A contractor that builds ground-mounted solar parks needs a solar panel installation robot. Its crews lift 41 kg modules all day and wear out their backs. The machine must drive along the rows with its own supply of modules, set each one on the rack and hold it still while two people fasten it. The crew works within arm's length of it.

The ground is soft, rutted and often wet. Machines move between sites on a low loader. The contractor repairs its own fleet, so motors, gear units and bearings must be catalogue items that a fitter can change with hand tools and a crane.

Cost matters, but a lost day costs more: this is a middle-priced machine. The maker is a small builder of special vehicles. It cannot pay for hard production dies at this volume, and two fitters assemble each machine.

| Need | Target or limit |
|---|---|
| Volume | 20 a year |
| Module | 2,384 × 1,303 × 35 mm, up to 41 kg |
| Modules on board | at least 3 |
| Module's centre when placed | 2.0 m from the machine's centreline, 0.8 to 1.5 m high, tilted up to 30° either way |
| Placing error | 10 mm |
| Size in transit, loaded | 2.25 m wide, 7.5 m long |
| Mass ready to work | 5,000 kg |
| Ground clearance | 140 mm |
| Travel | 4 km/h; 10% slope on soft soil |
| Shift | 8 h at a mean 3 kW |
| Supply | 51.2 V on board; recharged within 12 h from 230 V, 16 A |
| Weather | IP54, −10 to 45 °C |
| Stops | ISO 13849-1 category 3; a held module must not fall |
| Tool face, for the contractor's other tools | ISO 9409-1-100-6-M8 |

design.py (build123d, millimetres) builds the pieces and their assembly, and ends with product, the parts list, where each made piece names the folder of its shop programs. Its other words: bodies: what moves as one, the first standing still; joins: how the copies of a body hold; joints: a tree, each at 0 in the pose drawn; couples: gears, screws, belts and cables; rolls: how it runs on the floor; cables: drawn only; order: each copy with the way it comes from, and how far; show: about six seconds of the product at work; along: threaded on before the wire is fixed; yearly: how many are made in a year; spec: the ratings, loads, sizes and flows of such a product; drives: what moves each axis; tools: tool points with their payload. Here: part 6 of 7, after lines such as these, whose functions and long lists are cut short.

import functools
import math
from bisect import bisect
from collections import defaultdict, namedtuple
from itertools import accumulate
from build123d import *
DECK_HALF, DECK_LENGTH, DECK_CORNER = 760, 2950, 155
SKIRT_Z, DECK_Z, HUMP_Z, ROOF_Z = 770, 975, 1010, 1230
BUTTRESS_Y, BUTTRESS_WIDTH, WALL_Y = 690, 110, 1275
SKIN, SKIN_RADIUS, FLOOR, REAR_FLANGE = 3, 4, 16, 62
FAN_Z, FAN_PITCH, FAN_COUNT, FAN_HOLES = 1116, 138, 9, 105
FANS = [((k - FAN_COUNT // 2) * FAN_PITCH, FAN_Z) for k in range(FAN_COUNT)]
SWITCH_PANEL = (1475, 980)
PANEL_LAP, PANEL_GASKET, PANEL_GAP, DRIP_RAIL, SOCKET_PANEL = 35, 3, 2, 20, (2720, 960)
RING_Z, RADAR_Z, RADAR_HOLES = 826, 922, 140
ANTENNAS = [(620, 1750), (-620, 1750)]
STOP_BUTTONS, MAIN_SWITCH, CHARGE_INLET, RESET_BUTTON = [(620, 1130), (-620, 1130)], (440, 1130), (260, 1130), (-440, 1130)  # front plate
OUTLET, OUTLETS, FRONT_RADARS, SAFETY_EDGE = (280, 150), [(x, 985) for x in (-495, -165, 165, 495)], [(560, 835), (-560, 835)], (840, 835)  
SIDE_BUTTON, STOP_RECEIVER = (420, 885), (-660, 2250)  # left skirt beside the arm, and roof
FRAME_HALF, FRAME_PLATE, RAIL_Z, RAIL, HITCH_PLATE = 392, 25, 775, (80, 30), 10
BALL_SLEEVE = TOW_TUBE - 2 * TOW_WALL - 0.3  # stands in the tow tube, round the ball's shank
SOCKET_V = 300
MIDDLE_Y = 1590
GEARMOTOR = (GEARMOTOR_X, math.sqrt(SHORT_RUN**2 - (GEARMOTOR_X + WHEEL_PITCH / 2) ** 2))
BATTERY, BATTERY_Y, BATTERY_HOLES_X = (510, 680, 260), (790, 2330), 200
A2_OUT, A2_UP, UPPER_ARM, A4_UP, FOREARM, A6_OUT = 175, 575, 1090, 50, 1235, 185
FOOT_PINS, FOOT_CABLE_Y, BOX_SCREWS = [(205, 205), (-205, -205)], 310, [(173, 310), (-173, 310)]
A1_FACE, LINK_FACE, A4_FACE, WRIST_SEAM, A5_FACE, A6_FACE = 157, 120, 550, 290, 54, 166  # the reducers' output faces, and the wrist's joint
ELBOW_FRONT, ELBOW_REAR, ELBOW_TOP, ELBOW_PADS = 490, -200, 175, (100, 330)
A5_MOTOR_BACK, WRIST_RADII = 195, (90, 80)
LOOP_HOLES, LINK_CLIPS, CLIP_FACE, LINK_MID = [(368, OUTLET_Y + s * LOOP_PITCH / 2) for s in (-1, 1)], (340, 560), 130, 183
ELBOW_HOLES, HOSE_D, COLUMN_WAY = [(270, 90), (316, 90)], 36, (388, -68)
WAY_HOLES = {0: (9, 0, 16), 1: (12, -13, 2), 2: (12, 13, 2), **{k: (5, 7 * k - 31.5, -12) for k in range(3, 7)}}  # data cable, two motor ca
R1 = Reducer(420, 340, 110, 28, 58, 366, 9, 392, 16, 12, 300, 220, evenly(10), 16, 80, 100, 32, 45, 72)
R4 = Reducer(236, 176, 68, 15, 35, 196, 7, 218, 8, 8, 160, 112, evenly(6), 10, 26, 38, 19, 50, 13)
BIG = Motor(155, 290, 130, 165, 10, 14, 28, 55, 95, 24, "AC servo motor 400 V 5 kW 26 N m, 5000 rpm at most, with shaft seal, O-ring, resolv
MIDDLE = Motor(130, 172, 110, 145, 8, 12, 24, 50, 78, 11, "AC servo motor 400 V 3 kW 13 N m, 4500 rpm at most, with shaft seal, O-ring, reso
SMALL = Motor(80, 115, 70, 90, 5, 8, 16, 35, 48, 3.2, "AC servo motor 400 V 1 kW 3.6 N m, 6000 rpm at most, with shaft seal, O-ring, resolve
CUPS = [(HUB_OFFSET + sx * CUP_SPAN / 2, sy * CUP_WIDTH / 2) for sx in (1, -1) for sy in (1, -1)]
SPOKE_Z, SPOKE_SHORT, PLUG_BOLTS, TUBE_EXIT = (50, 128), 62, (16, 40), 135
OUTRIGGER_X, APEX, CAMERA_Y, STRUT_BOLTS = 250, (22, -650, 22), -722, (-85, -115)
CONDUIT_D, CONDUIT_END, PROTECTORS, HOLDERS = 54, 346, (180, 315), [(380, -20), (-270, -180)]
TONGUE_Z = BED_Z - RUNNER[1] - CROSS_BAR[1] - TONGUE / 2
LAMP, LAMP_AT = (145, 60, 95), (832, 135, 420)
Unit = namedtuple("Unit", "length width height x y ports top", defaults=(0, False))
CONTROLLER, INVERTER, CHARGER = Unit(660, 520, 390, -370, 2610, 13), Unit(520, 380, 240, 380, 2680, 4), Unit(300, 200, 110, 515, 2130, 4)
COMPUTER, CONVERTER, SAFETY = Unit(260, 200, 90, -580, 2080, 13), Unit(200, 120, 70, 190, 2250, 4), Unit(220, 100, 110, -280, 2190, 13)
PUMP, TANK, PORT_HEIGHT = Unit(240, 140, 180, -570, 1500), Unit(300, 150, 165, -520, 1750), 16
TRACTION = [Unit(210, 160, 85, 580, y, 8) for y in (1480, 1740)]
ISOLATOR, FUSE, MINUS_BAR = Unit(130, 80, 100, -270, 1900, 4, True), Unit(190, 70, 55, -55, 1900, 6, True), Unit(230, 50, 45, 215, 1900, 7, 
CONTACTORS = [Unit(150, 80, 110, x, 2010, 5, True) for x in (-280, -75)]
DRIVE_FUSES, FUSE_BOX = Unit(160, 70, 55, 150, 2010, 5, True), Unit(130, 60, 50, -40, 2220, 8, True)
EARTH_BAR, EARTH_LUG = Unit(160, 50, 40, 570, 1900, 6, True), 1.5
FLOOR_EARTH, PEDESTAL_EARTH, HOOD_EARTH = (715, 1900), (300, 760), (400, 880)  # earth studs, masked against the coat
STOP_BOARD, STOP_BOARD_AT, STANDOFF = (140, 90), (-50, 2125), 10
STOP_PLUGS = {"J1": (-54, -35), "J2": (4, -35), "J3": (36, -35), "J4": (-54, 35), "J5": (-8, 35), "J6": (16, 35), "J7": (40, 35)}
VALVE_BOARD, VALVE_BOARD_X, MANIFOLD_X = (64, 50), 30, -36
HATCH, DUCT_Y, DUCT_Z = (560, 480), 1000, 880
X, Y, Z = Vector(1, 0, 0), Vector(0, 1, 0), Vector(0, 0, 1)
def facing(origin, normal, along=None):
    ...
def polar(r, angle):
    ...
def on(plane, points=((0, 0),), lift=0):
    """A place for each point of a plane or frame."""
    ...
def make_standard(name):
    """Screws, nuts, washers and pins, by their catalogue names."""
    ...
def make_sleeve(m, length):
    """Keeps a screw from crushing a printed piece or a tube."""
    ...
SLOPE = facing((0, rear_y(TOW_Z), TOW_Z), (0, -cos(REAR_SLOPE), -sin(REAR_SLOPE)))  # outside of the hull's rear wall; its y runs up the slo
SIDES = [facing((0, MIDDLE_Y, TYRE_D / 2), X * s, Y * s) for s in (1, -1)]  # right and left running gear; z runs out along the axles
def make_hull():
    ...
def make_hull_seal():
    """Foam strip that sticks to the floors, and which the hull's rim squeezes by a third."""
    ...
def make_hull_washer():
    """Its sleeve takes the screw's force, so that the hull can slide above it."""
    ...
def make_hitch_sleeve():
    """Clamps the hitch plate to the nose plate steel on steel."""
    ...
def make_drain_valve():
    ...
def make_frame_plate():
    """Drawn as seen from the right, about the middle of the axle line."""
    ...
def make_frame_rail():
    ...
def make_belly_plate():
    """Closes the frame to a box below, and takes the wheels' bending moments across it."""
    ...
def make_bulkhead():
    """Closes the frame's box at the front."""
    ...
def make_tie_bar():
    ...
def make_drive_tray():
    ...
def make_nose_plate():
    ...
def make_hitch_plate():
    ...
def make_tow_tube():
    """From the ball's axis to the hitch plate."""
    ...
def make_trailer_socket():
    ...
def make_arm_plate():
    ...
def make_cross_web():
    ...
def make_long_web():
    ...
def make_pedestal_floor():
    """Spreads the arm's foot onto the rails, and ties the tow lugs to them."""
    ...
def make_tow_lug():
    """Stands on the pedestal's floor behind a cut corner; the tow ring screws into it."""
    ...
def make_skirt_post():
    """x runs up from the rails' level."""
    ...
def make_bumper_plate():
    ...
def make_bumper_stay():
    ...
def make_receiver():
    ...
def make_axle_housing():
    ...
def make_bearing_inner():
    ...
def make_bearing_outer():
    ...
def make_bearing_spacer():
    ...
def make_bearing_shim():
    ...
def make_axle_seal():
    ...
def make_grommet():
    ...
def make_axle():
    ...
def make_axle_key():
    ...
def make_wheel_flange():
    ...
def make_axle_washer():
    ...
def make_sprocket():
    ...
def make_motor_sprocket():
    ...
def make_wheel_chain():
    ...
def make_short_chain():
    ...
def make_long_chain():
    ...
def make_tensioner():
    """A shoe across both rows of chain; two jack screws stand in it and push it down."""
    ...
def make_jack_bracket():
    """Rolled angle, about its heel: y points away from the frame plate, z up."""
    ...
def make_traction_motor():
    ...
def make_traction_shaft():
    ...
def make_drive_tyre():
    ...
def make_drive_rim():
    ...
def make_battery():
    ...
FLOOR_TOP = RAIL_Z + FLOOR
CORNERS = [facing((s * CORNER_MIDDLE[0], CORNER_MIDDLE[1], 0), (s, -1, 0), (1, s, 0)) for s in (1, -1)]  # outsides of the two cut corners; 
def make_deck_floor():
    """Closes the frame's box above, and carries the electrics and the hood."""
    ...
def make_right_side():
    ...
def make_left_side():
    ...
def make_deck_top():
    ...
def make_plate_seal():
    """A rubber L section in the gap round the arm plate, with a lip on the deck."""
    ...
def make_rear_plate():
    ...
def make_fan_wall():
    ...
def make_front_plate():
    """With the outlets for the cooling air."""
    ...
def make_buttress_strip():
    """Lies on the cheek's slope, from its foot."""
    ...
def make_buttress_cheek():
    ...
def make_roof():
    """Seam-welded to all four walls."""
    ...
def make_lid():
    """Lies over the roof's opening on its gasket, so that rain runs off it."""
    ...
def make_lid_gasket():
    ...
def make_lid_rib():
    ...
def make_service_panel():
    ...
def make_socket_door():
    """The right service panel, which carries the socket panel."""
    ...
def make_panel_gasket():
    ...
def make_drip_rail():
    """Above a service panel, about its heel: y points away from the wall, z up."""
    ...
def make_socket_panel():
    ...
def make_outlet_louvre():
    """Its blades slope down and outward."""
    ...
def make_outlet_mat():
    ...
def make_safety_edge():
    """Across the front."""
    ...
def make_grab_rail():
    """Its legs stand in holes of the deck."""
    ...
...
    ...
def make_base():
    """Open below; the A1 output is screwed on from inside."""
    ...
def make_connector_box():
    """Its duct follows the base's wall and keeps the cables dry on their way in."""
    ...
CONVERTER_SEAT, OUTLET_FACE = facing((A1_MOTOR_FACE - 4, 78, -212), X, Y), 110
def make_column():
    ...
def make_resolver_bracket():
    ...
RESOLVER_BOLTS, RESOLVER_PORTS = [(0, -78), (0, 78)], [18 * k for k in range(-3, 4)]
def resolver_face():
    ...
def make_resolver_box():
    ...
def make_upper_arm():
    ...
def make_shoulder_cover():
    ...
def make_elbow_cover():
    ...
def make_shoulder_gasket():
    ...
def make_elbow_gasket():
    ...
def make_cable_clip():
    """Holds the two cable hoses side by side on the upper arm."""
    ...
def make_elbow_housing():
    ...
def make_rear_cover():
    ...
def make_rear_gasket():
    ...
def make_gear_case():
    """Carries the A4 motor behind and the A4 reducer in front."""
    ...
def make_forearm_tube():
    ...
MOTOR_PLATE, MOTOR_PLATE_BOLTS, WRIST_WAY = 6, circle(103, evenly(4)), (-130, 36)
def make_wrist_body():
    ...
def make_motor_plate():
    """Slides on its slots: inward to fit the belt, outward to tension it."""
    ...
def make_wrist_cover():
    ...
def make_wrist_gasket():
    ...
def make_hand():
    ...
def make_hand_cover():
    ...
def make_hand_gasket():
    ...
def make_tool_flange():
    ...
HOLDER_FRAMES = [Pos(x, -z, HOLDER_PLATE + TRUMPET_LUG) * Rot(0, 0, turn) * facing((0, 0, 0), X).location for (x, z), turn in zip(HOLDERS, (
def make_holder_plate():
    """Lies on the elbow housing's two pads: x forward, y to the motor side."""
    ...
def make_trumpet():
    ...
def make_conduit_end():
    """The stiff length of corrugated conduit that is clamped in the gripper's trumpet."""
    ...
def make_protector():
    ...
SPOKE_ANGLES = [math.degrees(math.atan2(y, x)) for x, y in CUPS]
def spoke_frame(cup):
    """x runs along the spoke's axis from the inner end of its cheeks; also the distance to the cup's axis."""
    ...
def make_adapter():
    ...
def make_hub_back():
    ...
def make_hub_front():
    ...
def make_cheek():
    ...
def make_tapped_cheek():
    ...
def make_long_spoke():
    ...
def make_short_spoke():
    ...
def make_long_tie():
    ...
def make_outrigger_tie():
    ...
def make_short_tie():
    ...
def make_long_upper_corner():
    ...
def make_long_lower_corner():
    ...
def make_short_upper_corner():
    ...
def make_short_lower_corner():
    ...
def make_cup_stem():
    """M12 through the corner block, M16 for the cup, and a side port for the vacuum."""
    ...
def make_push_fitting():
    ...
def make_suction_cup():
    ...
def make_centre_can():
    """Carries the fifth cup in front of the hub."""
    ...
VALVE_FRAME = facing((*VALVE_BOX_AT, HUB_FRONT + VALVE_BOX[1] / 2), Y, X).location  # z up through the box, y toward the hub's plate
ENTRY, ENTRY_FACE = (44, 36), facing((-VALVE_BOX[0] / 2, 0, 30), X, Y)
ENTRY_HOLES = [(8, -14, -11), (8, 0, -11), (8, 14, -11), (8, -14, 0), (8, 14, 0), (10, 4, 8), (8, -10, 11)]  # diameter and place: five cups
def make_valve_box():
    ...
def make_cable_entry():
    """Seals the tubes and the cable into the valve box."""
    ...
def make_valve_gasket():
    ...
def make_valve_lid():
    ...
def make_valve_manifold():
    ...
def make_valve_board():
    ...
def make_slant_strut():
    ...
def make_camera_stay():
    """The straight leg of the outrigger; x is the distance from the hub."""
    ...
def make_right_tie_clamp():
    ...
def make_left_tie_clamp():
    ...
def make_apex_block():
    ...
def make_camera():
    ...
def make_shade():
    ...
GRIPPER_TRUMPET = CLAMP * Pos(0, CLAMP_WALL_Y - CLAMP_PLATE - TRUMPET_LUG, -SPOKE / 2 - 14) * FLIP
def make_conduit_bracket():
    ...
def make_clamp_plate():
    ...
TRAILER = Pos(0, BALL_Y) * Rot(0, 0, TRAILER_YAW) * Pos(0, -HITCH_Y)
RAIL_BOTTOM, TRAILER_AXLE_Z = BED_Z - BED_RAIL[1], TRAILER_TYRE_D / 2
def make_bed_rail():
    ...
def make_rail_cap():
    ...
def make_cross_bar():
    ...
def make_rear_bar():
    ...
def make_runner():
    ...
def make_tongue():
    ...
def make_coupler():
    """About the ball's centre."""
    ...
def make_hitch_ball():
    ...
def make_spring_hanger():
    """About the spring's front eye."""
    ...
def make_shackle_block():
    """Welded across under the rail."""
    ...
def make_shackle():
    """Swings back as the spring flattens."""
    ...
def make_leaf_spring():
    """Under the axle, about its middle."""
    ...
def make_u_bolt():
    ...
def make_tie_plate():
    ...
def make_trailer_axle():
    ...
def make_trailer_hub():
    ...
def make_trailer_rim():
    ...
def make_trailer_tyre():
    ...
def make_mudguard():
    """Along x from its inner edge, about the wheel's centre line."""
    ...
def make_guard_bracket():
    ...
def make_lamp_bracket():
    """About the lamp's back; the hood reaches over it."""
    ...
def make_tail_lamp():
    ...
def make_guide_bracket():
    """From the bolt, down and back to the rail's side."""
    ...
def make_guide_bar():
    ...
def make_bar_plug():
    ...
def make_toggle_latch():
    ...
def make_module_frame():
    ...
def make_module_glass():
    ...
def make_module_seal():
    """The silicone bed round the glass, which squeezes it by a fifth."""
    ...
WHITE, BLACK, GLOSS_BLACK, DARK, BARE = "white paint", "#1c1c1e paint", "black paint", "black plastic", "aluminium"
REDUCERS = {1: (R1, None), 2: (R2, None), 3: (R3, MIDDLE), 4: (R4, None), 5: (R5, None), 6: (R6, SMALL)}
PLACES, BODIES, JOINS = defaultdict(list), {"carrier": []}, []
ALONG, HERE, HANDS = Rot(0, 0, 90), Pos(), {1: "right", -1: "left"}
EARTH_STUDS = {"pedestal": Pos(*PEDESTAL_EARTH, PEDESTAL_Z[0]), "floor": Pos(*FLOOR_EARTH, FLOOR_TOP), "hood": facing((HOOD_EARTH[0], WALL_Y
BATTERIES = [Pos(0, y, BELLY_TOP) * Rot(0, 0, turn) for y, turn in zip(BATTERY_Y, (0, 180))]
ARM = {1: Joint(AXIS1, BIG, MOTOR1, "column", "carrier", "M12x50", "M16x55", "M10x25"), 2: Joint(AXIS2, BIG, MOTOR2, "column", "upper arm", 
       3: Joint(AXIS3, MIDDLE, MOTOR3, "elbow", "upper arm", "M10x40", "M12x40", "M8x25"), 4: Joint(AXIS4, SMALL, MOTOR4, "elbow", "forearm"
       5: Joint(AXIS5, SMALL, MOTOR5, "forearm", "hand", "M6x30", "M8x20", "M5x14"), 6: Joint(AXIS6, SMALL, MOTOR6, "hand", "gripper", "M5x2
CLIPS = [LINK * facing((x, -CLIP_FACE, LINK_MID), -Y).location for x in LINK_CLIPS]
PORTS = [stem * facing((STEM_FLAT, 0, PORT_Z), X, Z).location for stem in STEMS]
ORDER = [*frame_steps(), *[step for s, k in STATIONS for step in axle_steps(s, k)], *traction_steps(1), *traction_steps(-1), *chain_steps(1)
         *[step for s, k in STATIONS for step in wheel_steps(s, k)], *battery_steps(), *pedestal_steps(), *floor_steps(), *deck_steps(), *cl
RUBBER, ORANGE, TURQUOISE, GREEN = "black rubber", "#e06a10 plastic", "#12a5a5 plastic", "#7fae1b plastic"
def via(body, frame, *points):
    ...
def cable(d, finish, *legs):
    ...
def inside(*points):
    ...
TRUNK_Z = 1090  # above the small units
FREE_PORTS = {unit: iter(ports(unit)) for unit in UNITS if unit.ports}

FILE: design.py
def socket(unit, d):
    """From a unit's next free socket up to the level where the cables cross."""
    port, bend = Pos(unit.x, unit.y, FLOOR_TOP) * next(FREE_PORTS[unit]), max(3.4 * d, 24)
    mouth = (port * Pos(0, 0, PORT_HEIGHT)).position
    run = [mouth] if unit.top else [mouth, mouth + Vector(0, -0.7 * bend, 0.3 * bend), mouth + Vector(0, -bend, bend)]
    return inside(*run, (run[-1].X, run[-1].Y, TRUNK_Z - 70))


def link(d, finish, *ends):
    """Between two units, or ways that end near the level where the cables cross."""
    a, b = (socket(end, d) if isinstance(end, Unit) else end for end in ends)
    middle = (a[-1][1] + b[-1][1]) / 2
    cable(d, finish, a, inside((middle.X, middle.Y, TRUNK_Z)), b[::-1])


def terminal(k, x):
    """From a battery's terminal over the tie bar and up through the floor's hatch."""
    top, s = (BATTERIES[k] * Pos(x, BATTERY[1] / 2 - 50, BATTERY[2] + 25)).position, 1 - 2 * k
    return inside(top, top + Z * 30, top + Vector(0, s * 70, 110), (top.X, MIDDLE_Y - s * 220, 690), (top.X, MIDDLE_Y - s * 150, 800), (top.X, MIDDLE_Y - s * 120, TRUNK_Z - 90))


def to_wall(x, z=DUCT_Z):
    """Through the slot in the fan wall, forward."""
    return inside((x, WALL_Y - 120, z), (x, WALL_Y + 40, z), (x, WALL_Y + 170, TRUNK_Z - 90))


def pin(plug):
    x, y = (a + b for a, b in zip(STOP_BOARD_AT, STOP_PLUGS[plug]))
    return inside((x, y, FLOOR_TOP + STANDOFF + 1.6), (x, y, TRUNK_Z - 70))


def behind_front(x, z, depth=50):
    """From the back of a device on the front plate, up the wall and back over the large units."""
    rise = [(x, DECK_LENGTH - 55, z + 45), (x, DECK_LENGTH - 55, 1120)] if z < 1000 else [(x, DECK_LENGTH - depth - 12, z + 22)]
    return inside((x, DECK_LENGTH - depth, z), *rise, (x, 2883, 1180), *[(x, y, 1186) for y in (2840, 2600, 2380, 2320)], (x, 2260, 1150))


# Supply rails
#   51.2 V plus, 550 A rated and 1150 A for seconds: each battery (own 350 A fuse, 120 mm2) -> lockable isolator -> 600 A fuse -> two 800 A contactors in series, all by two 120 mm2 leads -> three 300 A fuses
#     -> two traction inverters (450 A peak each) and the arm inverter (250 A), by 95 mm2.   30 A and 80 A branches ahead of the contactors: the converter, and the charger with its 230 V inlet.
#   51.2 V minus: both batteries, the three inverters, the converter and the charger each have a lead to the minus bar.   The main switch carries only the converter's enable signal.
#   3 x 400 V, 18 A: arm inverter -> arm controller.
#   Protective earth, 16 mm2: earth bar -> charger (with the inlet's earth core), arm inverter, arm controller (with an earth core to each motor), and a stud each on the deck floor, the pedestal and the hood.
#   24 V, 40 A: converter -> fuse box -> two-core leads to the computer (10 A), safety controller (2 A), stop board (2 A), arm controller's brakes (10 A), fans (5 A), pump (15 A) and trailer lamps (2 A).
# Loads
#   A1 to A6 motors and brakes: the controller's six drivers and brake outputs, by one unbroken cable each through the guide tubes.
#   Resolvers: one thin cable each to the resolver box on the column, whose data cable goes to the controller.   Teach pendant: the socket panel.
#   Traction motors: three phase leads and one brake and encoder cable from each inverter; the computer commands both inverters by CAN.
#   Batteries' management, keypads, antennas, arm controller, safety controller: the computer's ports.   Camera: its own Ethernet cable with PoE, through the arm and the conduit.   Fans: in a row from the fuse box.
#   Valves and vacuum switch: the valve board in the gripper, by the tool cable in the conduit.   Vacuum: pump -> tank -> 10 mm tube -> manifold -> one 8 mm tube to each cup.
# Stop circuit, category 3
#   Three buttons, the crew's radio stop, four radars and the front bumper each have their own two-channel input on the safety controller. A stop latches until the reset button is pressed and let go.
#   The drives brake, and after 0.5 s each of its two outputs drops one force-guided relay on the stop board: one contactor's coil and one safe-torque-off channel of all three drives. All brakes fall in; the vacuum stays on.
#   The relays' and contactors' break contacts, in series, go back to the controller, which refuses a reset if one has welded.
for k in (0, 1):
    link(19, ORANGE, terminal(k, 60), ISOLATOR)
    link(19, RUBBER, terminal(k, -60), MINUS_BAR)
    link(6, RUBBER, terminal(k, 0), COMPUTER)

for a, b in ((ISOLATOR, FUSE), (FUSE, CONTACTORS[0]), CONTACTORS, (CONTACTORS[1], DRIVE_FUSES)):
    for _ in range(2):
        link(19, ORANGE, a, b)
for d, source, load in ((16, DRIVE_FUSES, INVERTER), (16, DRIVE_FUSES, TRACTION[0]), (16, DRIVE_FUSES, TRACTION[1]), (7, FUSE, CONVERTER), (10, FUSE, CHARGER)):
    link(d, ORANGE, source, load)
    link(d, RUBBER, MINUS_BAR, load)
link(16, ORANGE, socket(INVERTER, 16) + inside((300, 2290, TRUNK_Z)), CONTROLLER)
for d, a, b in ((12, CONVERTER, FUSE_BOX), (7, FUSE_BOX, COMPUTER), (6, FUSE_BOX, SAFETY), (6, FUSE_BOX, pin("J1")), (7, FUSE_BOX, CONTROLLER), (7, COMPUTER, CONTROLLER), (6, COMPUTER, SAFETY), (7, SAFETY, pin("J4")),
                (6, pin("J2"), CONTACTORS[0]), (6, pin("J3"), CONTACTORS[1]), (5, pin("J5"), CONTROLLER), (5, pin("J6"), TRACTION[0]), (5, pin("J7"), TRACTION[1])):
    link(d, RUBBER, a, b)
for s, unit in zip(HANDS, TRACTION):
    motor = on(SIDES[s < 0], [GEARMOTOR])[0]
    for d, finish, x, z in ((16, ORANGE, -35, -70), (16, ORANGE, 0, -70), (16, ORANGE, 35, -70), (8, RUBBER, 0, -125)):
        link(d, finish, via("carrier", motor, (x, 125, z), (x, 200, z), (x, 560, z)), unit)
    link(6, RUBBER, COMPUTER, unit)
    link(6, RUBBER, via("carrier", CORNERS[s < 0], (0, RADAR_Z, 0), (0, RADAR_Z, -40)) + inside((s * 560, 300, 900), (s * 480, 850, DUCT_Z)) + to_wall(s * 190), SAFETY)
    link(6, RUBBER, behind_front(*FRONT_RADARS[s < 0], 0), SAFETY)
    link(6, RUBBER, behind_front(*STOP_BUTTONS[s < 0]), SAFETY)
    link(6, RUBBER, inside(*[(s * x, SWITCH_PANEL[0], z) for x, z in ((DECK_HALF, SWITCH_PANEL[1]), (DECK_HALF - 25, SWITCH_PANEL[1]), (DECK_HALF - 80, TRUNK_Z - 50))]), COMPUTER)
    link(5, RUBBER, inside(*[(*ANTENNAS[s < 0], z) for z in (ROOF_Z - 20, TRUNK_Z + 50)]), COMPUTER)
link(6, RUBBER, inside((50 - DECK_HALF, *SIDE_BUTTON), (90 - DECK_HALF, SIDE_BUTTON[0] + 20, SIDE_BUTTON[1]), (-520, 870, DUCT_Z)) + to_wall(-205), SAFETY)
link(6, RUBBER, inside(*[(*STOP_RECEIVER, z) for z in (ROOF_Z - 50, TRUNK_Z + 40)]), SAFETY)
link(5, RUBBER, behind_front(*RESET_BUTTON), SAFETY)
link(5, RUBBER, behind_front(0, SAFETY_EDGE[1], 0), SAFETY)
link(6, RUBBER, behind_front(*MAIN_SWITCH), CONVERTER)
link(10, RUBBER, behind_front(*CHARGE_INLET), CHARGER)
link(8, RUBBER, inside((DECK_HALF + PANEL_GAP + SKIN, *SOCKET_PANEL), (DECK_HALF - 30, *SOCKET_PANEL), (DECK_HALF - 70, SOCKET_PANEL[0] - 40, 1030), (600, 2500, TRUNK_Z), (100, 2300, TRUNK_Z)), CONTROLLER)
lug_lead = lambda name: via("carrier", EARTH_STUDS[name], (0, 30, 4.5), (0, 55, 8), (0, 95, 45))
for end in (CHARGER, INVERTER, CONTROLLER, lug_lead("pedestal") + to_wall(210), lug_lead("hood"), lug_lead("floor") + inside((FLOOR_EARTH[0] - 15, FLOOR_EARTH[1] + 100, TRUNK_Z - 120))):
    link(8, GREEN, end, EARTH_BAR)
fan_lead = lambda x: inside(*[(x, WALL_Y + SKIN + y, FAN_Z + 55) for y in (38, 60)])
for x, _ in FANS[:-1]:
    cable(5, RUBBER, fan_lead(x + 35), inside((x + FAN_PITCH / 2, WALL_Y + 90, FAN_Z + 55)), fan_lead(x + FAN_PITCH - 35)[::-1])
link(5, RUBBER, fan_lead(FANS[-1][0] + 35) + inside((FANS[-1][0] + 50, WALL_Y + 130, FAN_Z + 30)), FUSE_BOX)
PUMP_PORT, TANK_PORT = ([(u.x + u.length / 4, u.y, z) for z in (FLOOR_TOP + u.height + 10, TRUNK_Z - 50)] for u in (PUMP, TANK))
link(10, TURQUOISE, inside(*PUMP_PORT), inside(*TANK_PORT))
link(7, RUBBER, inside(*[(PUMP.x - 50, PUMP.y, z) for z in (FLOOR_TOP + PUMP.width, TRUNK_Z - 50)]), FUSE_BOX)
link(8, RUBBER, via("carrier", SLOPE, (0, SOCKET_V, HITCH_PLATE), (0, SOCKET_V, -70)) + inside((0, 330, 620), (0, DUCT_Y - 100, 680), (0, DUCT_Y, RAIL_Z), (30, DUCT_Y + 50, DUCT_Z - 20)) + to_wall(130), FUSE_BOX)
for s in HANDS:
    z = RAIL_BOTTOM - 8
    cable(7, RUBBER, via("carrier", SLOPE, (0, SOCKET_V, 62), (0, SOCKET_V, 110)), inside((50, -90, 540)),
          via("trailer", TRAILER, (50, 3100, 450), (46, 2980, TONGUE_Z + 10), (40, 2900, TONGUE_Z), (40, 2640, TONGUE_Z - 42), (42, 2560, TONGUE_Z - 48), (s * 200, 2440, TONGUE_Z - 30), (s * 660, 2300, z), (s * 690, 1500, z), (s * 690, 420, z), (s * 790, 220, z - 30), (s * LAMP_AT[0], 110, z - 50), (s * LAMP_AT[0], 105, LAMP_AT[2] - LAMP[2] / 2)))


def up_a1(x, u):
    """From the fan wall under the deck, through the foot and up the hollow A1; x and u set the cables side by side."""
    y = FOOT_CABLE_Y + u
    return [*to_wall(x * 4)[::-1], *via("carrier", BASE, (x, y + 130, -150), (x, y, -50), (x, y, 20), (x, 255, 90 + u), (x, 150, 92 + u), (x, 70 + u, 92 + u), (x, -u, 160)), *via("column", COLUMN, (250, -u, -x), (338, -u, -x))]


def box_socket(k):
    return via("column", COLUMN * CONVERTER_SEAT.location * resolver_face().location, (-78, RESOLVER_PORTS[k], 34), (-115, RESOLVER_PORTS[k], 34))


def column_way(k):
    _, u, v = WAY_HOLES[k]
    return via("column", COLUMN, *[(COLUMN_WAY[0] + u, COLUMN_WAY[1] + v, z) for z in (-110, -145, -185)])


ELBOW_LOOP, ELBOW_LOOP_R = ELBOW * Pos(125, 70, 460) * Rot(0, 210, 0), 120


def hose(k, u=0):
    """From the column's outlet, in a loop to the upper arm's clips."""
    (x, y), out = LOOP_HOLES[k], 45 * (1 - k)
    return [*via("column", COLUMN, (x + u, y, 50), (x + u, y, 140), (x + 25 + u, y, 255 + out), (x + 145 + u, y - 25, 320 + out), (x + 290 + u, y - 20, 290 + out)),
            *via("upper arm", LINK, (200, -190 + u, LINK_MID + 45 - 42 * k)), *[stop for clip in CLIPS for stop in via("upper arm", clip, (0, 21 - 42 * k, 30 + u))]]


def elbow_loop(k, u=0):
    """From the upper arm's last clip to the elbow housing, in a loop outside the elbow cover that opens as the arm stretches; hose 1 runs round hose 0."""
    (x, y), r = ELBOW_HOLES[k], ELBOW_LOOP_R + 44 * k
    leaving = ([(650, -168, 216), (790, -150, 305)], [(660, -156, 178), (800, -112, 290)])[k]
    return [*via("upper arm", LINK, *[(a, b + u, c) for a, b, c in leaving]), *via("upper arm", ELBOW_LOOP, *[(*polar(r, angle), u) for angle in (-90, -45, 0)]),
            *via("elbow", ELBOW_LOOP, *[(*polar(r, angle), u) for angle in (45, 90)]), *via("elbow", ELBOW, (x - 35, y + 70 + 35 * k + u, 385), (x - 3, y + 16 + 10 * k + u, 265), (x, y + u, 125), (x, y + u, 60))]


def motor_socket(k, e):
    """Out of the power (1) or resolver (-1) socket of one of the three larger motors."""
    joint = ARM[k]
    mouth = joint.motor.frame / 2 + (26 if joint.motor is BIG else 20)
    return via(joint.case, joint.seat * Rot(0, 0, 180 * (k == 1)), *[(-mouth - run, 22 * e, -0.72 * joint.motor.length) for run in (0, 35)])


def to_motor(k, e):
    """From the hose's end in the elbow to the power (1) or resolver (-1) socket of one of the four outer motors."""
    z = 4.5 * (1 if k == 5 else -1)
    through_a4 = [*via("elbow", ELBOW, (345, 68, z + 10), (410, A4_UP + 3.5 * e, z), (A4_FACE - 20, A4_UP + 3.5 * e, z)), *via("forearm", WRIST, (-600, -z, 3.5 * e), (-320, 10 - z, 3.5 * e))]
    if k == 3:
        return via("elbow", ELBOW, (220, 90, -20), (100, 108, -70), (-60, 95 + 5 * e, -100), (-140, 62 + 20 * e, -108)) + motor_socket(3, e)[::-1]
    if k == 4:
        return via("elbow", ELBOW, (255, 50, 15 * e), (280, 2, 11 * e), (322, -4, 11 * e))
    if k == 5:
        return through_a4 + via("forearm", WRIST, (-245, 32, 5 * e), (-205, 25, 11 * e), (-A5_MOTOR_BACK, 3, 11 * e))
    x, v = WRIST_WAY[0], WRIST_WAY[1] + 3.2 * e
    return (through_a4 + via("forearm", WRIST, (-245, 28, 20), (-205, 10, 47), (-178, -32, 52), (-160, -72, 47), (-140, -87, v + 3), (x, -102, v), (x, -125, v), (-95, -154, v), (-45, -160, 12 + 3.2 * e), (-8, -156, 3.2 * e),
                             (2, -138, 3.2 * e), (0, -110, 3.2 * e)) + via("hand", WRIST, (0, -56, 3.2 * e), (-14, -40, 3.2 * e), (-36, -20, 7 * e), (-30, 0, 11 * e), (-15, 0, 11 * e)))


link(9, RUBBER, [*up_a1(0, 18), *via("column", COLUMN, (375, -40, -35)), *column_way(0), *box_socket(0)[::-1]][::-1], CONTROLLER)
A1_ROUND = lambda e: via("column", COLUMN, (400, -30, -260), (470, 120, -310), (530, 270, -200), (534, 300, -70 - 22 * e))
for k, (x, u), rest in ((1, (-13, 8), A1_ROUND(1)), (2, (13, 8), via("column", COLUMN, (410, -110, -300)))):
    link(12, ORANGE, [*up_a1(x, u), *via("column", COLUMN, (372, -38, -30 - x)), *column_way(k), *rest, *motor_socket(k, 1)[::-1]][::-1], CONTROLLER)
    cable(5, RUBBER, box_socket(k), rest[k == 1 :], motor_socket(k, -1)[::-1])
for k in (0, 1):
    cable(HOSE_D, RUBBER, hose(k), elbow_loop(k))
for k, d, tube, u, place in ((3, 11, 0, 7, (0, 5)), (4, 7, 0, -7, (-18, -4)), (5, 7, 1, 7, (18, -4)), (6, 7, 1, -7, (0, -6))):
    turn = via("column", COLUMN, (LOOP_HOLES[tube][0] + 6, LOOP_HOLES[tube][1], -10))
    link(d, ORANGE, [*up_a1(*place), *via("column", COLUMN, (372, -45, -20)), *turn, *hose(tube, u), *elbow_loop(tube, u), *to_motor(k, 1)][::-1], CONTROLLER)
    cable(5, RUBBER, box_socket(k), column_way(k)[::-1], turn, hose(tube, u / 7), elbow_loop(tube, u / 7), to_motor(k, -1))

HOLDER, CONDUIT, VALVES = ELBOW * facing((0, ELBOW_TOP, 0), Y).location, TOOL * GRIPPER_TRUMPET, TOOL * VALVE_FRAME


CONDUIT_BOW = [(630, 235, 40), (665, 255, 190), (560, 280, 310), (585, 270, 450), (695, 260, 520), (825, 255, 490), (905, 305, 410), (965, 265, 295)]  # slack for the wrist's three axes


def conduit(u=0):
    return [*via("elbow", HOLDER * HOLDER_FRAMES[1], (0, u, 0), (0, u, 70), (0, u, 120), (80, u, 205), (160, u, 120), (160, u, -60)), *via("elbow", HOLDER * HOLDER_FRAMES[0], (0, u, 0), (0, u, 110)),
            *via("elbow", ELBOW, *[(x, y + u, z) for x, y, z in CONDUIT_BOW[:3]]), *via("forearm", ELBOW, *[(x, y + u, z) for x, y, z in CONDUIT_BOW[3:]]),
            *via("gripper", CONDUIT, (u, 0, CONDUIT_END + 40), (u, 0, CONDUIT_END))]


def valve_way(k):
    """Inward through a hole of the valve box's cable entry."""
    _, u, v = ENTRY_HOLES[k]
    return via("gripper", VALVES * ENTRY_FACE.location, (u, v, -42), (u, v, -4), (u, v, 6))


cable(CONDUIT_D, DARK, conduit())
TO_CAMERA = via("gripper", TOOL, (-135, 125, 80), (-50, 100, 68), (-8, 0, 76), (0, -100, 50), (17, -170, 18), (16, -220, 9), (16, -520, 8), (18, -565, 6), (50, -640, -16), (64, CAMERA_Y + 15, 10), (52, CAMERA_Y, 22))
for d, finish, u, start, end in ((10, TURQUOISE, 9, inside(*TANK_PORT), valve_way(5) + via("gripper", VALVES, (MANIFOLD_X - 30, 0, 40))), (6, RUBBER, 0, COMPUTER, TO_CAMERA),
                                 (8, RUBBER, -9, COMPUTER, valve_way(6) + via("gripper", VALVES, (-55, -20, 46), (0, -22, 48), (VALVE_BOARD_X - 20, -17, 15.6)))):
    sling = via("elbow", ELBOW, (400, -125 + u, 95), (320, -175 + u, -10), (160, -168 + u, -140), (10, -90 + u, -212), (-110 + u, 80, -212), (-190 + u, 212, -186))
    tool = [*via("gripper", CONDUIT, (u, 0, 10), (u, 0, -50)), *via("gripper", TOOL, (-190, 150 + u, 130)), *end]
    link(d, finish, start, [*up_a1(u, -17), *via("column", COLUMN, (372, -50 + u, -10)), *hose(1, u * 1.3), *sling, *conduit(u), *tool][::-1])
for k, cup in enumerate(CUPS):
    frame, reach = spoke_frame(cup)
    flat, v = TOOL * Rot(0, 0, SPOKE_ANGLES[k]), ENTRY_HOLES[k][2]
    cable(8, TURQUOISE, via("gripper", VALVES, (MANIFOLD_X - 30, 0, 26)), valve_way(k)[::-1], via("gripper", TOOL, (-135, 130 + v, 85), (-75 + 9 * k, 112, 58)), via("gripper", flat, (20, 0, 45 + 8 * k)),
          via("gripper", TOOL * frame, (0, 0, 13), (90, 0, 12), (150, 0, 6), (reach - TUBE_EXIT - 100, 0, -5), (reach - TUBE_EXIT - 40, 0, -6), (reach - TUBE_EXIT, 0, 19)), via("gripper", PORTS[k], (-18, 0, 95), (0, 0, 55), (0, 0, 12)))
cable(8, TURQUOISE, via("gripper", VALVES, (MANIFOLD_X - 30, 0, 26)), valve_way(4)[::-1], via("gripper", TOOL, (-135, 60, 165)), via("gripper", PORTS[4], (0, 0, 70), (0, 0, 12)))
for x, y, top in ((0, 17, 8), (14, 17, 0), (12, -17, -8)):  # to the two valves and the vacuum switch
    cable(3, RUBBER, via("gripper", VALVES, (VALVE_BOARD_X + x, y, 15.6), (VALVE_BOARD_X + x, y, 50), (10, top, 80), (MANIFOLD_X + 14, top, 78), (MANIFOLD_X + 8, top, 60)))


def copies(piece, name):
    shape = Part(piece.wrapped) if isinstance(piece, Part) else piece
    return [place * shape for place in PLACES[name]]


if __name__ == "__main__":
    assembly = Compound(children=[
        *copies(make_hull(), "Hull"),  # Hull
        *copies(make_frame_plate(), "Frame plate"),  # Frame plate
        *copies(make_frame_rail(), "Frame rail"),  # Frame rail
        *copies(make_belly_plate(), "Belly plate"),  # Belly plate
        *copies(make_bulkhead(), "Bulkhead"),  # Bulkhead
        *copies(make_tie_bar(), "Tie bar"),  # Tie bar
        *copies(make_drive_tray(), "Drive tray"),  # Drive tray
        *copies(make_nose_plate(), "Nose plate"),  # Nose plate
        *copies(make_hitch_plate(), "Hitch plate"),  # Hitch plate
        *copies(make_tow_tube(), "Tow tube"),  # Tow tube
        *copies(make_jack_bracket(), "Jack bracket"),  # Jack bracket
        *copies(make_arm_plate(), "Arm plate"),  # Arm plate
        *copies(make_cross_web(), "Cross web"),  # Cross web
        *copies(make_long_web(), "Long web"),  # Long web
        *copies(make_pedestal_floor(), "Pedestal floor"),  # Pedestal floor
        *copies(make_tow_lug(), "Tow lug"),  # Tow lug
        *copies(make_bumper_plate(), "Bumper plate"),  # Bumper plate
        *copies(make_bumper_stay(), "Bumper stay"),  # Bumper stay
        *copies(make_receiver(), "Receiver"),  # Receiver
        *copies(make_deck_floor(), "Deck floor"),  # Deck floor
        *copies(make_skirt_post(), "Skirt post"),  # Skirt post
        *copies(make_axle_housing(), "Axle housing"),  # Axle housing
        *copies(make_bearing_spacer(), "Bearing spacer"),  # Bearing spacer
        *copies(make_bearing_shim(), "Bearing shim"),  # Bearing shim
        *copies(make_wheel_flange(), "Wheel flange"),  # Wheel flange
        *copies(make_axle_washer(), "Axle washer"),  # Axle washer
        *copies(make_hull_washer(), "Hull washer"),  # Hull washer
        *copies(make_axle(), "Axle"),  # Axle
        *copies(make_sprocket(), "Sprocket"),  # Sprocket
        *copies(make_motor_sprocket(), "Motor sprocket"),  # Motor sprocket
        *copies(make_tensioner(), "Tensioner"),  # Tensioner
        *copies(make_right_side(), "Right side"),  # Right side
        *copies(make_left_side(), "Left side"),  # Left side
        *copies(make_deck_top(), "Deck top"),  # Deck top
        *copies(make_rear_plate(), "Rear plate"),  # Rear plate
        *copies(make_fan_wall(), "Fan wall"),  # Fan wall
        *copies(make_front_plate(), "Front plate"),  # Front plate
        *copies(make_buttress_strip(), "Buttress strip"),  # Buttress strip
        *copies(make_buttress_cheek(), "Buttress cheek"),  # Buttress cheek
        *copies(make_roof(), "Roof"),  # Roof
        *copies(make_lid(), "Lid"),  # Lid
        *copies(make_grab_rail(), "Grab rail"),  # Grab rail
        *copies(make_lid_rib(), "Lid rib"),  # Lid rib
        *copies(make_drip_rail(), "Drip rail"),  # Drip rail
        *copies(make_service_panel(), "Service panel"),  # Service panel
        *copies(make_socket_door(), "Socket door"),  # Socket door
        *copies(make_lid_gasket(), "Lid gasket"),  # Lid gasket
        *copies(make_panel_gasket(), "Panel gasket"),  # Panel gasket
        *copies(make_valve_gasket(), "Valve gasket"),  # Valve gasket
        *copies(make_shoulder_gasket(), "Shoulder gasket"),  # Shoulder gasket
        *copies(make_elbow_gasket(), "Elbow gasket"),  # Elbow gasket
        *copies(make_rear_gasket(), "Rear gasket"),  # Rear gasket
        *copies(make_wrist_gasket(), "Wrist gasket"),  # Wrist gasket
        *copies(make_hand_gasket(), "Hand gasket"),  # Hand gasket
        *copies(make_stop_board(), "Stop board"),  # Stop board
        *copies(make_valve_board(), "Valve board"),  # Valve board
        *copies(make_base(), "Base"),  # Base
        *copies(make_column(), "Column"),  # Column
        *copies(make_upper_arm(), "Upper arm"),  # Upper arm
        *copies(make_elbow_housing(), "Elbow housing"),  # Elbow housing
        *copies(make_forearm_tube(), "Forearm tube"),  # Forearm tube
        *copies(make_wrist_body(), "Wrist body"),  # Wrist body
        *copies(make_wrist_cover(), "Wrist cover"),  # Wrist cover
        *copies(make_hand(), "Hand"),  # Hand
        *copies(make_gear_case(), "Gear case"),  # Gear case
        *copies(make_shoulder_cover(), "Shoulder cover"),  # Shoulder cover
        *copies(make_elbow_cover(), "Elbow cover"),  # Elbow cover
        *copies(make_hand_cover(), "Hand cover"),  # Hand cover
        *copies(make_pinion(), "Pinion"),  # Pinion
        *copies(make_a1_gear(), "A1 gear"),  # A1 gear
        *copies(make_a2_gear(), "A2 gear"),  # A2 gear
        *copies(make_a4_pinion(), "A4 pinion"),  # A4 pinion
        *copies(make_a4_gear(), "A4 gear"),  # A4 gear
        *copies(make_tool_flange(), "Tool flange"),  # Tool flange
        *copies(make_a1_guide_tube(), "A1 guide tube"),  # A1 guide tube
        *copies(make_a4_guide_tube(), "A4 guide tube"),  # A4 guide tube
        *copies(make_a5_guide_tube(), "A5 guide tube"),  # A5 guide tube
        *copies(make_resolver_bracket(), "Resolver bracket"),  # Resolver bracket
        *copies(make_holder_plate(), "Holder plate"),  # Holder plate
        *copies(make_rear_cover(), "Rear cover"),  # Rear cover
        *copies(make_connector_box(), "Connector box"),  # Connector box
        *copies(make_cable_clip(), "Cable clip"),  # Cable clip
        *copies(make_long_upper_corner(), "Long upper corner"),  # Long upper corner
        *copies(make_long_lower_corner(), "Long lower corner"),  # Long lower corner
        *copies(make_short_upper_corner(), "Short upper corner"),  # Short upper corner
        *copies(make_short_lower_corner(), "Short lower corner"),  # Short lower corner
        *copies(make_centre_can(), "Centre can"),  # Centre can
        *copies(make_valve_box(), "Valve box"),  # Valve box
        *copies(make_valve_lid(), "Valve lid"),  # Valve lid
        *copies(make_right_tie_clamp(), "Right tie clamp"),  # Right tie clamp
        *copies(make_left_tie_clamp(), "Left tie clamp"),  # Left tie clamp
        *copies(make_apex_block(), "Apex block"),  # Apex block
        *copies(make_conduit_bracket(), "Conduit bracket"),  # Conduit bracket
        *copies(make_motor_plate(), "Motor plate"),  # Motor plate
        *copies(make_adapter(), "Adapter"),  # Adapter
        *copies(make_hub_back(), "Hub back"),  # Hub back
        *copies(make_hub_front(), "Hub front"),  # Hub front
        *copies(make_cheek(), "Cheek"),  # Cheek
        *copies(make_tapped_cheek(), "Tapped cheek"),  # Tapped cheek
        *copies(make_clamp_plate(), "Clamp plate"),  # Clamp plate
        *copies(make_long_spoke(), "Long spoke"),  # Long spoke
        *copies(make_short_spoke(), "Short spoke"),  # Short spoke
        *copies(make_long_tie(), "Long tie"),  # Long tie
        *copies(make_outrigger_tie(), "Outrigger tie"),  # Outrigger tie
        *copies(make_short_tie(), "Short tie"),  # Short tie
        *copies(make_slant_strut(), "Slant strut"),  # Slant strut
        *copies(make_camera_stay(), "Camera stay"),  # Camera stay
        *copies(make_cup_stem(), "Cup stem"),  # Cup stem
        *copies(make_shade(), "Shade"),  # Shade
        *copies(make_bed_rail(), "Bed rail"),  # Bed rail
        *copies(make_rail_cap(), "Rail cap"),  # Rail cap
        *copies(make_cross_bar(), "Cross bar"),  # Cross bar
        *copies(make_rear_bar(), "Rear bar"),  # Rear bar
        *copies(make_tongue(), "Tongue"),  # Tongue
        *copies(make_spring_hanger(), "Spring hanger"),  # Spring hanger
        *copies(make_shackle_block(), "Shackle block"),  # Shackle block
        *copies(make_guard_bracket(), "Guard bracket"),  # Guard bracket
        *copies(make_lamp_bracket(), "Lamp bracket"),  # Lamp bracket
        *copies(make_guide_bracket(), "Guide bracket"),  # Guide bracket
        *copies(make_guide_bar(), "Guide bar"),  # Guide bar
        *copies(make_tie_plate(), "Tie plate"),  # Tie plate
        *copies(make_shackle(), "Shackle"),  # Shackle
        *copies(make_runner(), "Runner"),  # Runner
        *copies(make_bearing_inner(), "Bearing inner"),  # Bearing inner
        *copies(make_bearing_outer(), "Bearing outer"),  # Bearing outer
        *copies(make_axle_seal(), "Axle seal"),  # Axle seal
        *copies(make_grommet(), "Grommet"),  # Grommet
        *copies(make_axle_key(), "Axle key"),  # Axle key
        *copies(make_wheel_chain(), "Wheel chain"),  # Wheel chain
        *copies(make_short_chain(), "Short chain"),  # Short chain
        *copies(make_long_chain(), "Long chain"),  # Long chain
        *copies(make_traction_motor(), "Traction motor"),  # Traction motor
        *copies(make_traction_shaft(), "Traction shaft"),  # Traction shaft
        *copies(make_hull_seal(), "Hull seal"),  # Hull seal
        *copies(make_hitch_sleeve(), "Hitch sleeve"),  # Hitch sleeve
        *copies(make_sleeve(6, 8), "Sleeve M6x8"),  # Sleeve M6x8
        *copies(make_sleeve(6, 10), "Sleeve M6x10"),  # Sleeve M6x10
        *copies(make_sleeve(8, 10), "Sleeve M8x10"),  # Sleeve M8x10
        *copies(make_sleeve(12, 37), "Sleeve M12x37"),  # Sleeve M12x37
        *copies(make_sleeve(20, BALL_SLEEVE), "Sleeve M20x49.7"),  # Sleeve M20x49.7
        *copies(make_drain_valve(), "Drain valve"),  # Drain valve
        *copies(make_plate_seal(), "Plate seal"),  # Plate seal
        *copies(make_drive_tyre(), "Drive tyre"),  # Drive tyre
        *copies(make_drive_rim(), "Drive rim"),  # Drive rim
        *copies(make_battery(), "Battery"),  # Battery
        *copies(make_trailer_socket(), "Trailer socket"),  # Trailer socket
        *copies(make_tow_ring(), "Tow ring"),  # Tow ring
        *copies(make_corner_radar(), "Corner radar"),  # Corner radar
        *copies(make_switch_panel(), "Switch panel"),  # Switch panel
        *copies(make_fan(), "Fan"),  # Fan
        *copies(make_filter_frame(), "Filter frame"),  # Filter frame
        *copies(make_filter_mat(), "Filter mat"),  # Filter mat
        *copies(make_outlet_louvre(), "Outlet louvre"),  # Outlet louvre
        *copies(make_outlet_mat(), "Outlet mat"),  # Outlet mat
        *copies(make_socket_panel(), "Socket panel"),  # Socket panel
        *copies(make_safety_edge(), "Safety edge"),  # Safety edge
        *copies(make_antenna(), "Antenna"),  # Antenna
        *copies(make_stop_button(), "Stop button"),  # Stop button
        *copies(make_reset_button(), "Reset button"),  # Reset button
        *copies(make_stop_receiver(), "Stop receiver"),  # Stop receiver
        *copies(make_main_switch(), "Main switch"),  # Main switch
        *copies(make_charge_inlet(), "Charge inlet"),  # Charge inlet
        *copies(make_device_nut(), "Device nut"),  # Device nut
        *copies(make_arm_controller(), "Arm controller"),  # Arm controller
        *copies(make_arm_inverter(), "Arm inverter"),  # Arm inverter
        *copies(make_charger(), "Charger"),  # Charger
        *copies(make_computer(), "Computer"),  # Computer
        *copies(make_converter(), "Converter"),  # Converter
        *copies(make_traction_inverter(), "Traction inverter"),  # Traction inverter
        *copies(make_isolator(), "Isolator"),  # Isolator
        *copies(make_contactor(), "Contactor"),  # Contactor
        *copies(make_drive_fuses(), "Drive fuses"),  # Drive fuses

        *copies(make_minus_bar(), "Minus bar"),  # Minus bar
        *copies(make_earth_bar(), "Earth bar"),  # Earth bar
        *copies(make_earth_lug(), "Earth lug"),  # Earth lug
        *copies(make_fuse_box(), "Fuse box"),  # Fuse box
        *copies(make_safety_controller(), "Safety controller"),  # Safety controller
        *copies(make_fuse(), "Fuse"),  # Fuse
        *copies(make_vacuum_pump(), "Vacuum pump"),  # Vacuum pump
        *copies(make_vacuum_tank(), "Vacuum tank"),  # Vacuum tank
        *copies(make_board_spacer(), "Board spacer"),  # Board spacer
        *copies(make_reducer_case(*REDUCERS[1]), "A1 reducer case"),  # A1 reducer case
        *copies(make_reducer_output(*REDUCERS[1]), "A1 reducer output"),  # A1 reducer output
        *copies(make_reducer_input(*REDUCERS[1]), "A1 reducer input"),  # A1 reducer input
        *copies(make_reducer_case(*REDUCERS[2]), "A2 reducer case"),  # A2 reducer case
        *copies(make_reducer_output(*REDUCERS[2]), "A2 reducer output"),  # A2 reducer output
        *copies(make_reducer_input(*REDUCERS[2]), "A2 reducer input"),  # A2 reducer input
        *copies(make_reducer_case(*REDUCERS[3]), "A3 reducer case"),  # A3 reducer case
        *copies(make_reducer_output(*REDUCERS[3]), "A3 reducer output"),  # A3 reducer output
        *copies(make_reducer_input(*REDUCERS[3]), "A3 reducer input"),  # A3 reducer input
        *copies(make_reducer_case(*REDUCERS[4]), "A4 reducer case"),  # A4 reducer case
        *copies(make_reducer_output(*REDUCERS[4]), "A4 reducer output"),  # A4 reducer output
        *copies(make_reducer_input(*REDUCERS[4]), "A4 reducer input"),  # A4 reducer input
        *copies(make_reducer_case(*REDUCERS[5]), "A5 reducer case"),  # A5 reducer case
        *copies(make_reducer_output(*REDUCERS[5]), "A5 reducer output"),  # A5 reducer output
        *copies(make_reducer_input(*REDUCERS[5]), "A5 reducer input"),  # A5 reducer input
        *copies(make_reducer_case(*REDUCERS[6]), "A6 reducer case"),  # A6 reducer case
        *copies(make_reducer_output(*REDUCERS[6]), "A6 reducer output"),  # A6 reducer output
        *copies(make_reducer_input(*REDUCERS[6]), "A6 reducer input"),  # A6 reducer input
        *copies(make_motor_stator(BIG), "Large motor stator"),  # Large motor stator
        *copies(make_motor_rotor(BIG), "Large motor rotor"),  # Large motor rotor
        *copies(make_motor_stator(MIDDLE), "Middle motor stator"),  # Middle motor stator
        *copies(make_motor_rotor(MIDDLE), "Middle motor rotor"),  # Middle motor rotor
        *copies(make_motor_stator(SMALL), "Small motor stator"),  # Small motor stator
        *copies(make_motor_rotor(SMALL), "Small motor rotor"),  # Small motor rotor
        *copies(make_guide_seal(R1), "A1 tube seal"),  # A1 tube seal
        *copies(make_guide_seal(R4), "A4 tube seal"),  # A4 tube seal
        *copies(make_screw_plug(), "Screw plug"),  # Screw plug
        *copies(make_breather(), "Breather"),  # Breather
        *copies(make_hose_grommet(), "Hose grommet"),  # Hose grommet
        *copies(make_cable_grommet(), "Cable grommet"),  # Cable grommet
        *copies(make_motor_pulley(), "Motor pulley"),  # Motor pulley
        *copies(make_reducer_pulley(), "Reducer pulley"),  # Reducer pulley
        *copies(make_wrist_belt(), "Wrist belt"),  # Wrist belt
        *copies(make_resolver_box(), "Resolver box"),  # Resolver box
        *copies(make_trumpet(), "Trumpet"),  # Trumpet
        *copies(make_trumpet(), "End trumpet"),  # End trumpet
        *copies(make_conduit_end(), "Conduit end"),  # Conduit end
        *copies(make_protector(), "Protector"),  # Protector
        *copies(make_push_fitting(), "Push fitting"),  # Push fitting
        *copies(make_suction_cup(), "Suction cup"),  # Suction cup
        *copies(make_suction_cup(), "Centre cup"),  # Centre cup
        *copies(make_valve_manifold(), "Valve manifold"),  # Valve manifold
        *copies(make_cable_entry(), "Cable entry"),  # Cable entry
        *copies(make_camera(), "Camera"),  # Camera
        *copies(make_hitch_ball(), "Hitch ball"),  # Hitch ball
        *copies(make_coupler(), "Coupler"),  # Coupler
        *copies(make_leaf_spring(), "Leaf spring"),  # Leaf spring
        *copies(make_u_bolt(), "U-bolt"),  # U-bolt
        *copies(make_trailer_axle(), "Trailer axle"),  # Trailer axle
        *copies(make_trailer_hub(), "Trailer hub"),  # Trailer hub
        *copies(make_trailer_tyre(), "Trailer tyre"),  # Trailer tyre
        *copies(make_trailer_rim(), "Trailer rim"),  # Trailer rim
        *copies(make_mudguard(), "Mudguard"),  # Mudguard
        *copies(make_tail_lamp(), "Tail lamp"),  # Tail lamp
        *copies(make_bar_plug(), "Bar plug"),  # Bar plug
        *copies(make_toggle_latch(), "Toggle latch"),  # Toggle latch
        *copies(make_module_frame(), "Module frame"),  # Module frame
        *copies(make_module_glass(), "Module glass"),  # Module glass
        *copies(make_module_seal(), "Module seal"),  # Module seal
        *copies(make_standard("ISO4017 M10x30"), "Bolt M10x30, thread lock"),  # Bolt M10x30, thread lock
        *copies(make_standard("ISO4762 M12x40"), "Cap screw M12x40, thread lock"),  # Cap screw M12x40, thread lock
        *copies(make_standard("ISO4762 M6x14"), "Cap screw M6x14, thread lock"),  # Cap screw M6x14, thread lock
        *copies(make_standard("ISO4017 M12x35"), "Bolt M12x35, thread lock"),  # Bolt M12x35, thread lock
        *copies(make_standard("ISO4762 M16x35"), "Cap screw M16x35, thread lock"),  # Cap screw M16x35, thread lock
        *copies(make_standard("ISO4762 M16x40"), "Cap screw M16x40, thread lock"),  # Cap screw M16x40, thread lock
        *copies(make_standard("ISO4032 M20"), "Nut M20"),  # Nut M20
        *copies(make_standard("ISO4017 M20x150"), "Bolt M20x150, thread lock"),  # Bolt M20x150, thread lock
        *copies(make_standard("ISO4017 M12x20"), "Bolt M12x20, thread lock"),  # Bolt M12x20, thread lock
        *copies(make_standard("ISO4762 M10x25"), "Cap screw M10x25, thread lock"),  # Cap screw M10x25, thread lock
        *copies(make_standard("ISO4762 M16x45"), "Cap screw M16x45, thread lock"),  # Cap screw M16x45, thread lock
        *copies(make_standard("ISO4762 M8x30"), "Cap screw M8x30, thread lock"),  # Cap screw M8x30, thread lock
        *copies(make_standard("ISO4762 M3x16"), "Cap screw M3x16, thread lock"),  # Cap screw M3x16, thread lock
        *copies(make_standard("CLINCH M6"), "Clinch nut M6"),  # Clinch nut M6
        *copies(make_standard("ISO7380 M6x12"), "Button screw M6x12, thread lock"),  # Button screw M6x12, thread lock
        *copies(make_standard("TAPPING 4.8x22"), "Tapping screw 4.8x22"),  # Tapping screw 4.8x22
        *copies(make_standard("TAPPING 4.8x13"), "Tapping screw 4.8x13"),  # Tapping screw 4.8x13
        *copies(make_standard("ISO4762 M6x20"), "Cap screw M6x20, thread lock"),  # Cap screw M6x20, thread lock
        *copies(make_standard("ISO4032 M16"), "Nut M16"),  # Nut M16
        *copies(make_standard("ISO7380 M6x16"), "Button screw M6x16"),  # Button screw M6x16
        *copies(make_standard("ISO4762 M12x50"), "Cap screw M12x50, thread lock"),  # Cap screw M12x50, thread lock
        *copies(make_standard("ISO4762 M12x45"), "Cap screw M12x45, thread lock"),  # Cap screw M12x45, thread lock
        *copies(make_standard("ISO4762 M5x10"), "Cap screw M5x10, thread lock"),  # Cap screw M5x10, thread lock
        *copies(make_standard("ISO4762 M16x55"), "Cap screw M16x55, thread lock"),  # Cap screw M16x55, thread lock
        *copies(make_standard("ISO2338 16x50"), "Dowel 16x50"),  # Dowel 16x50
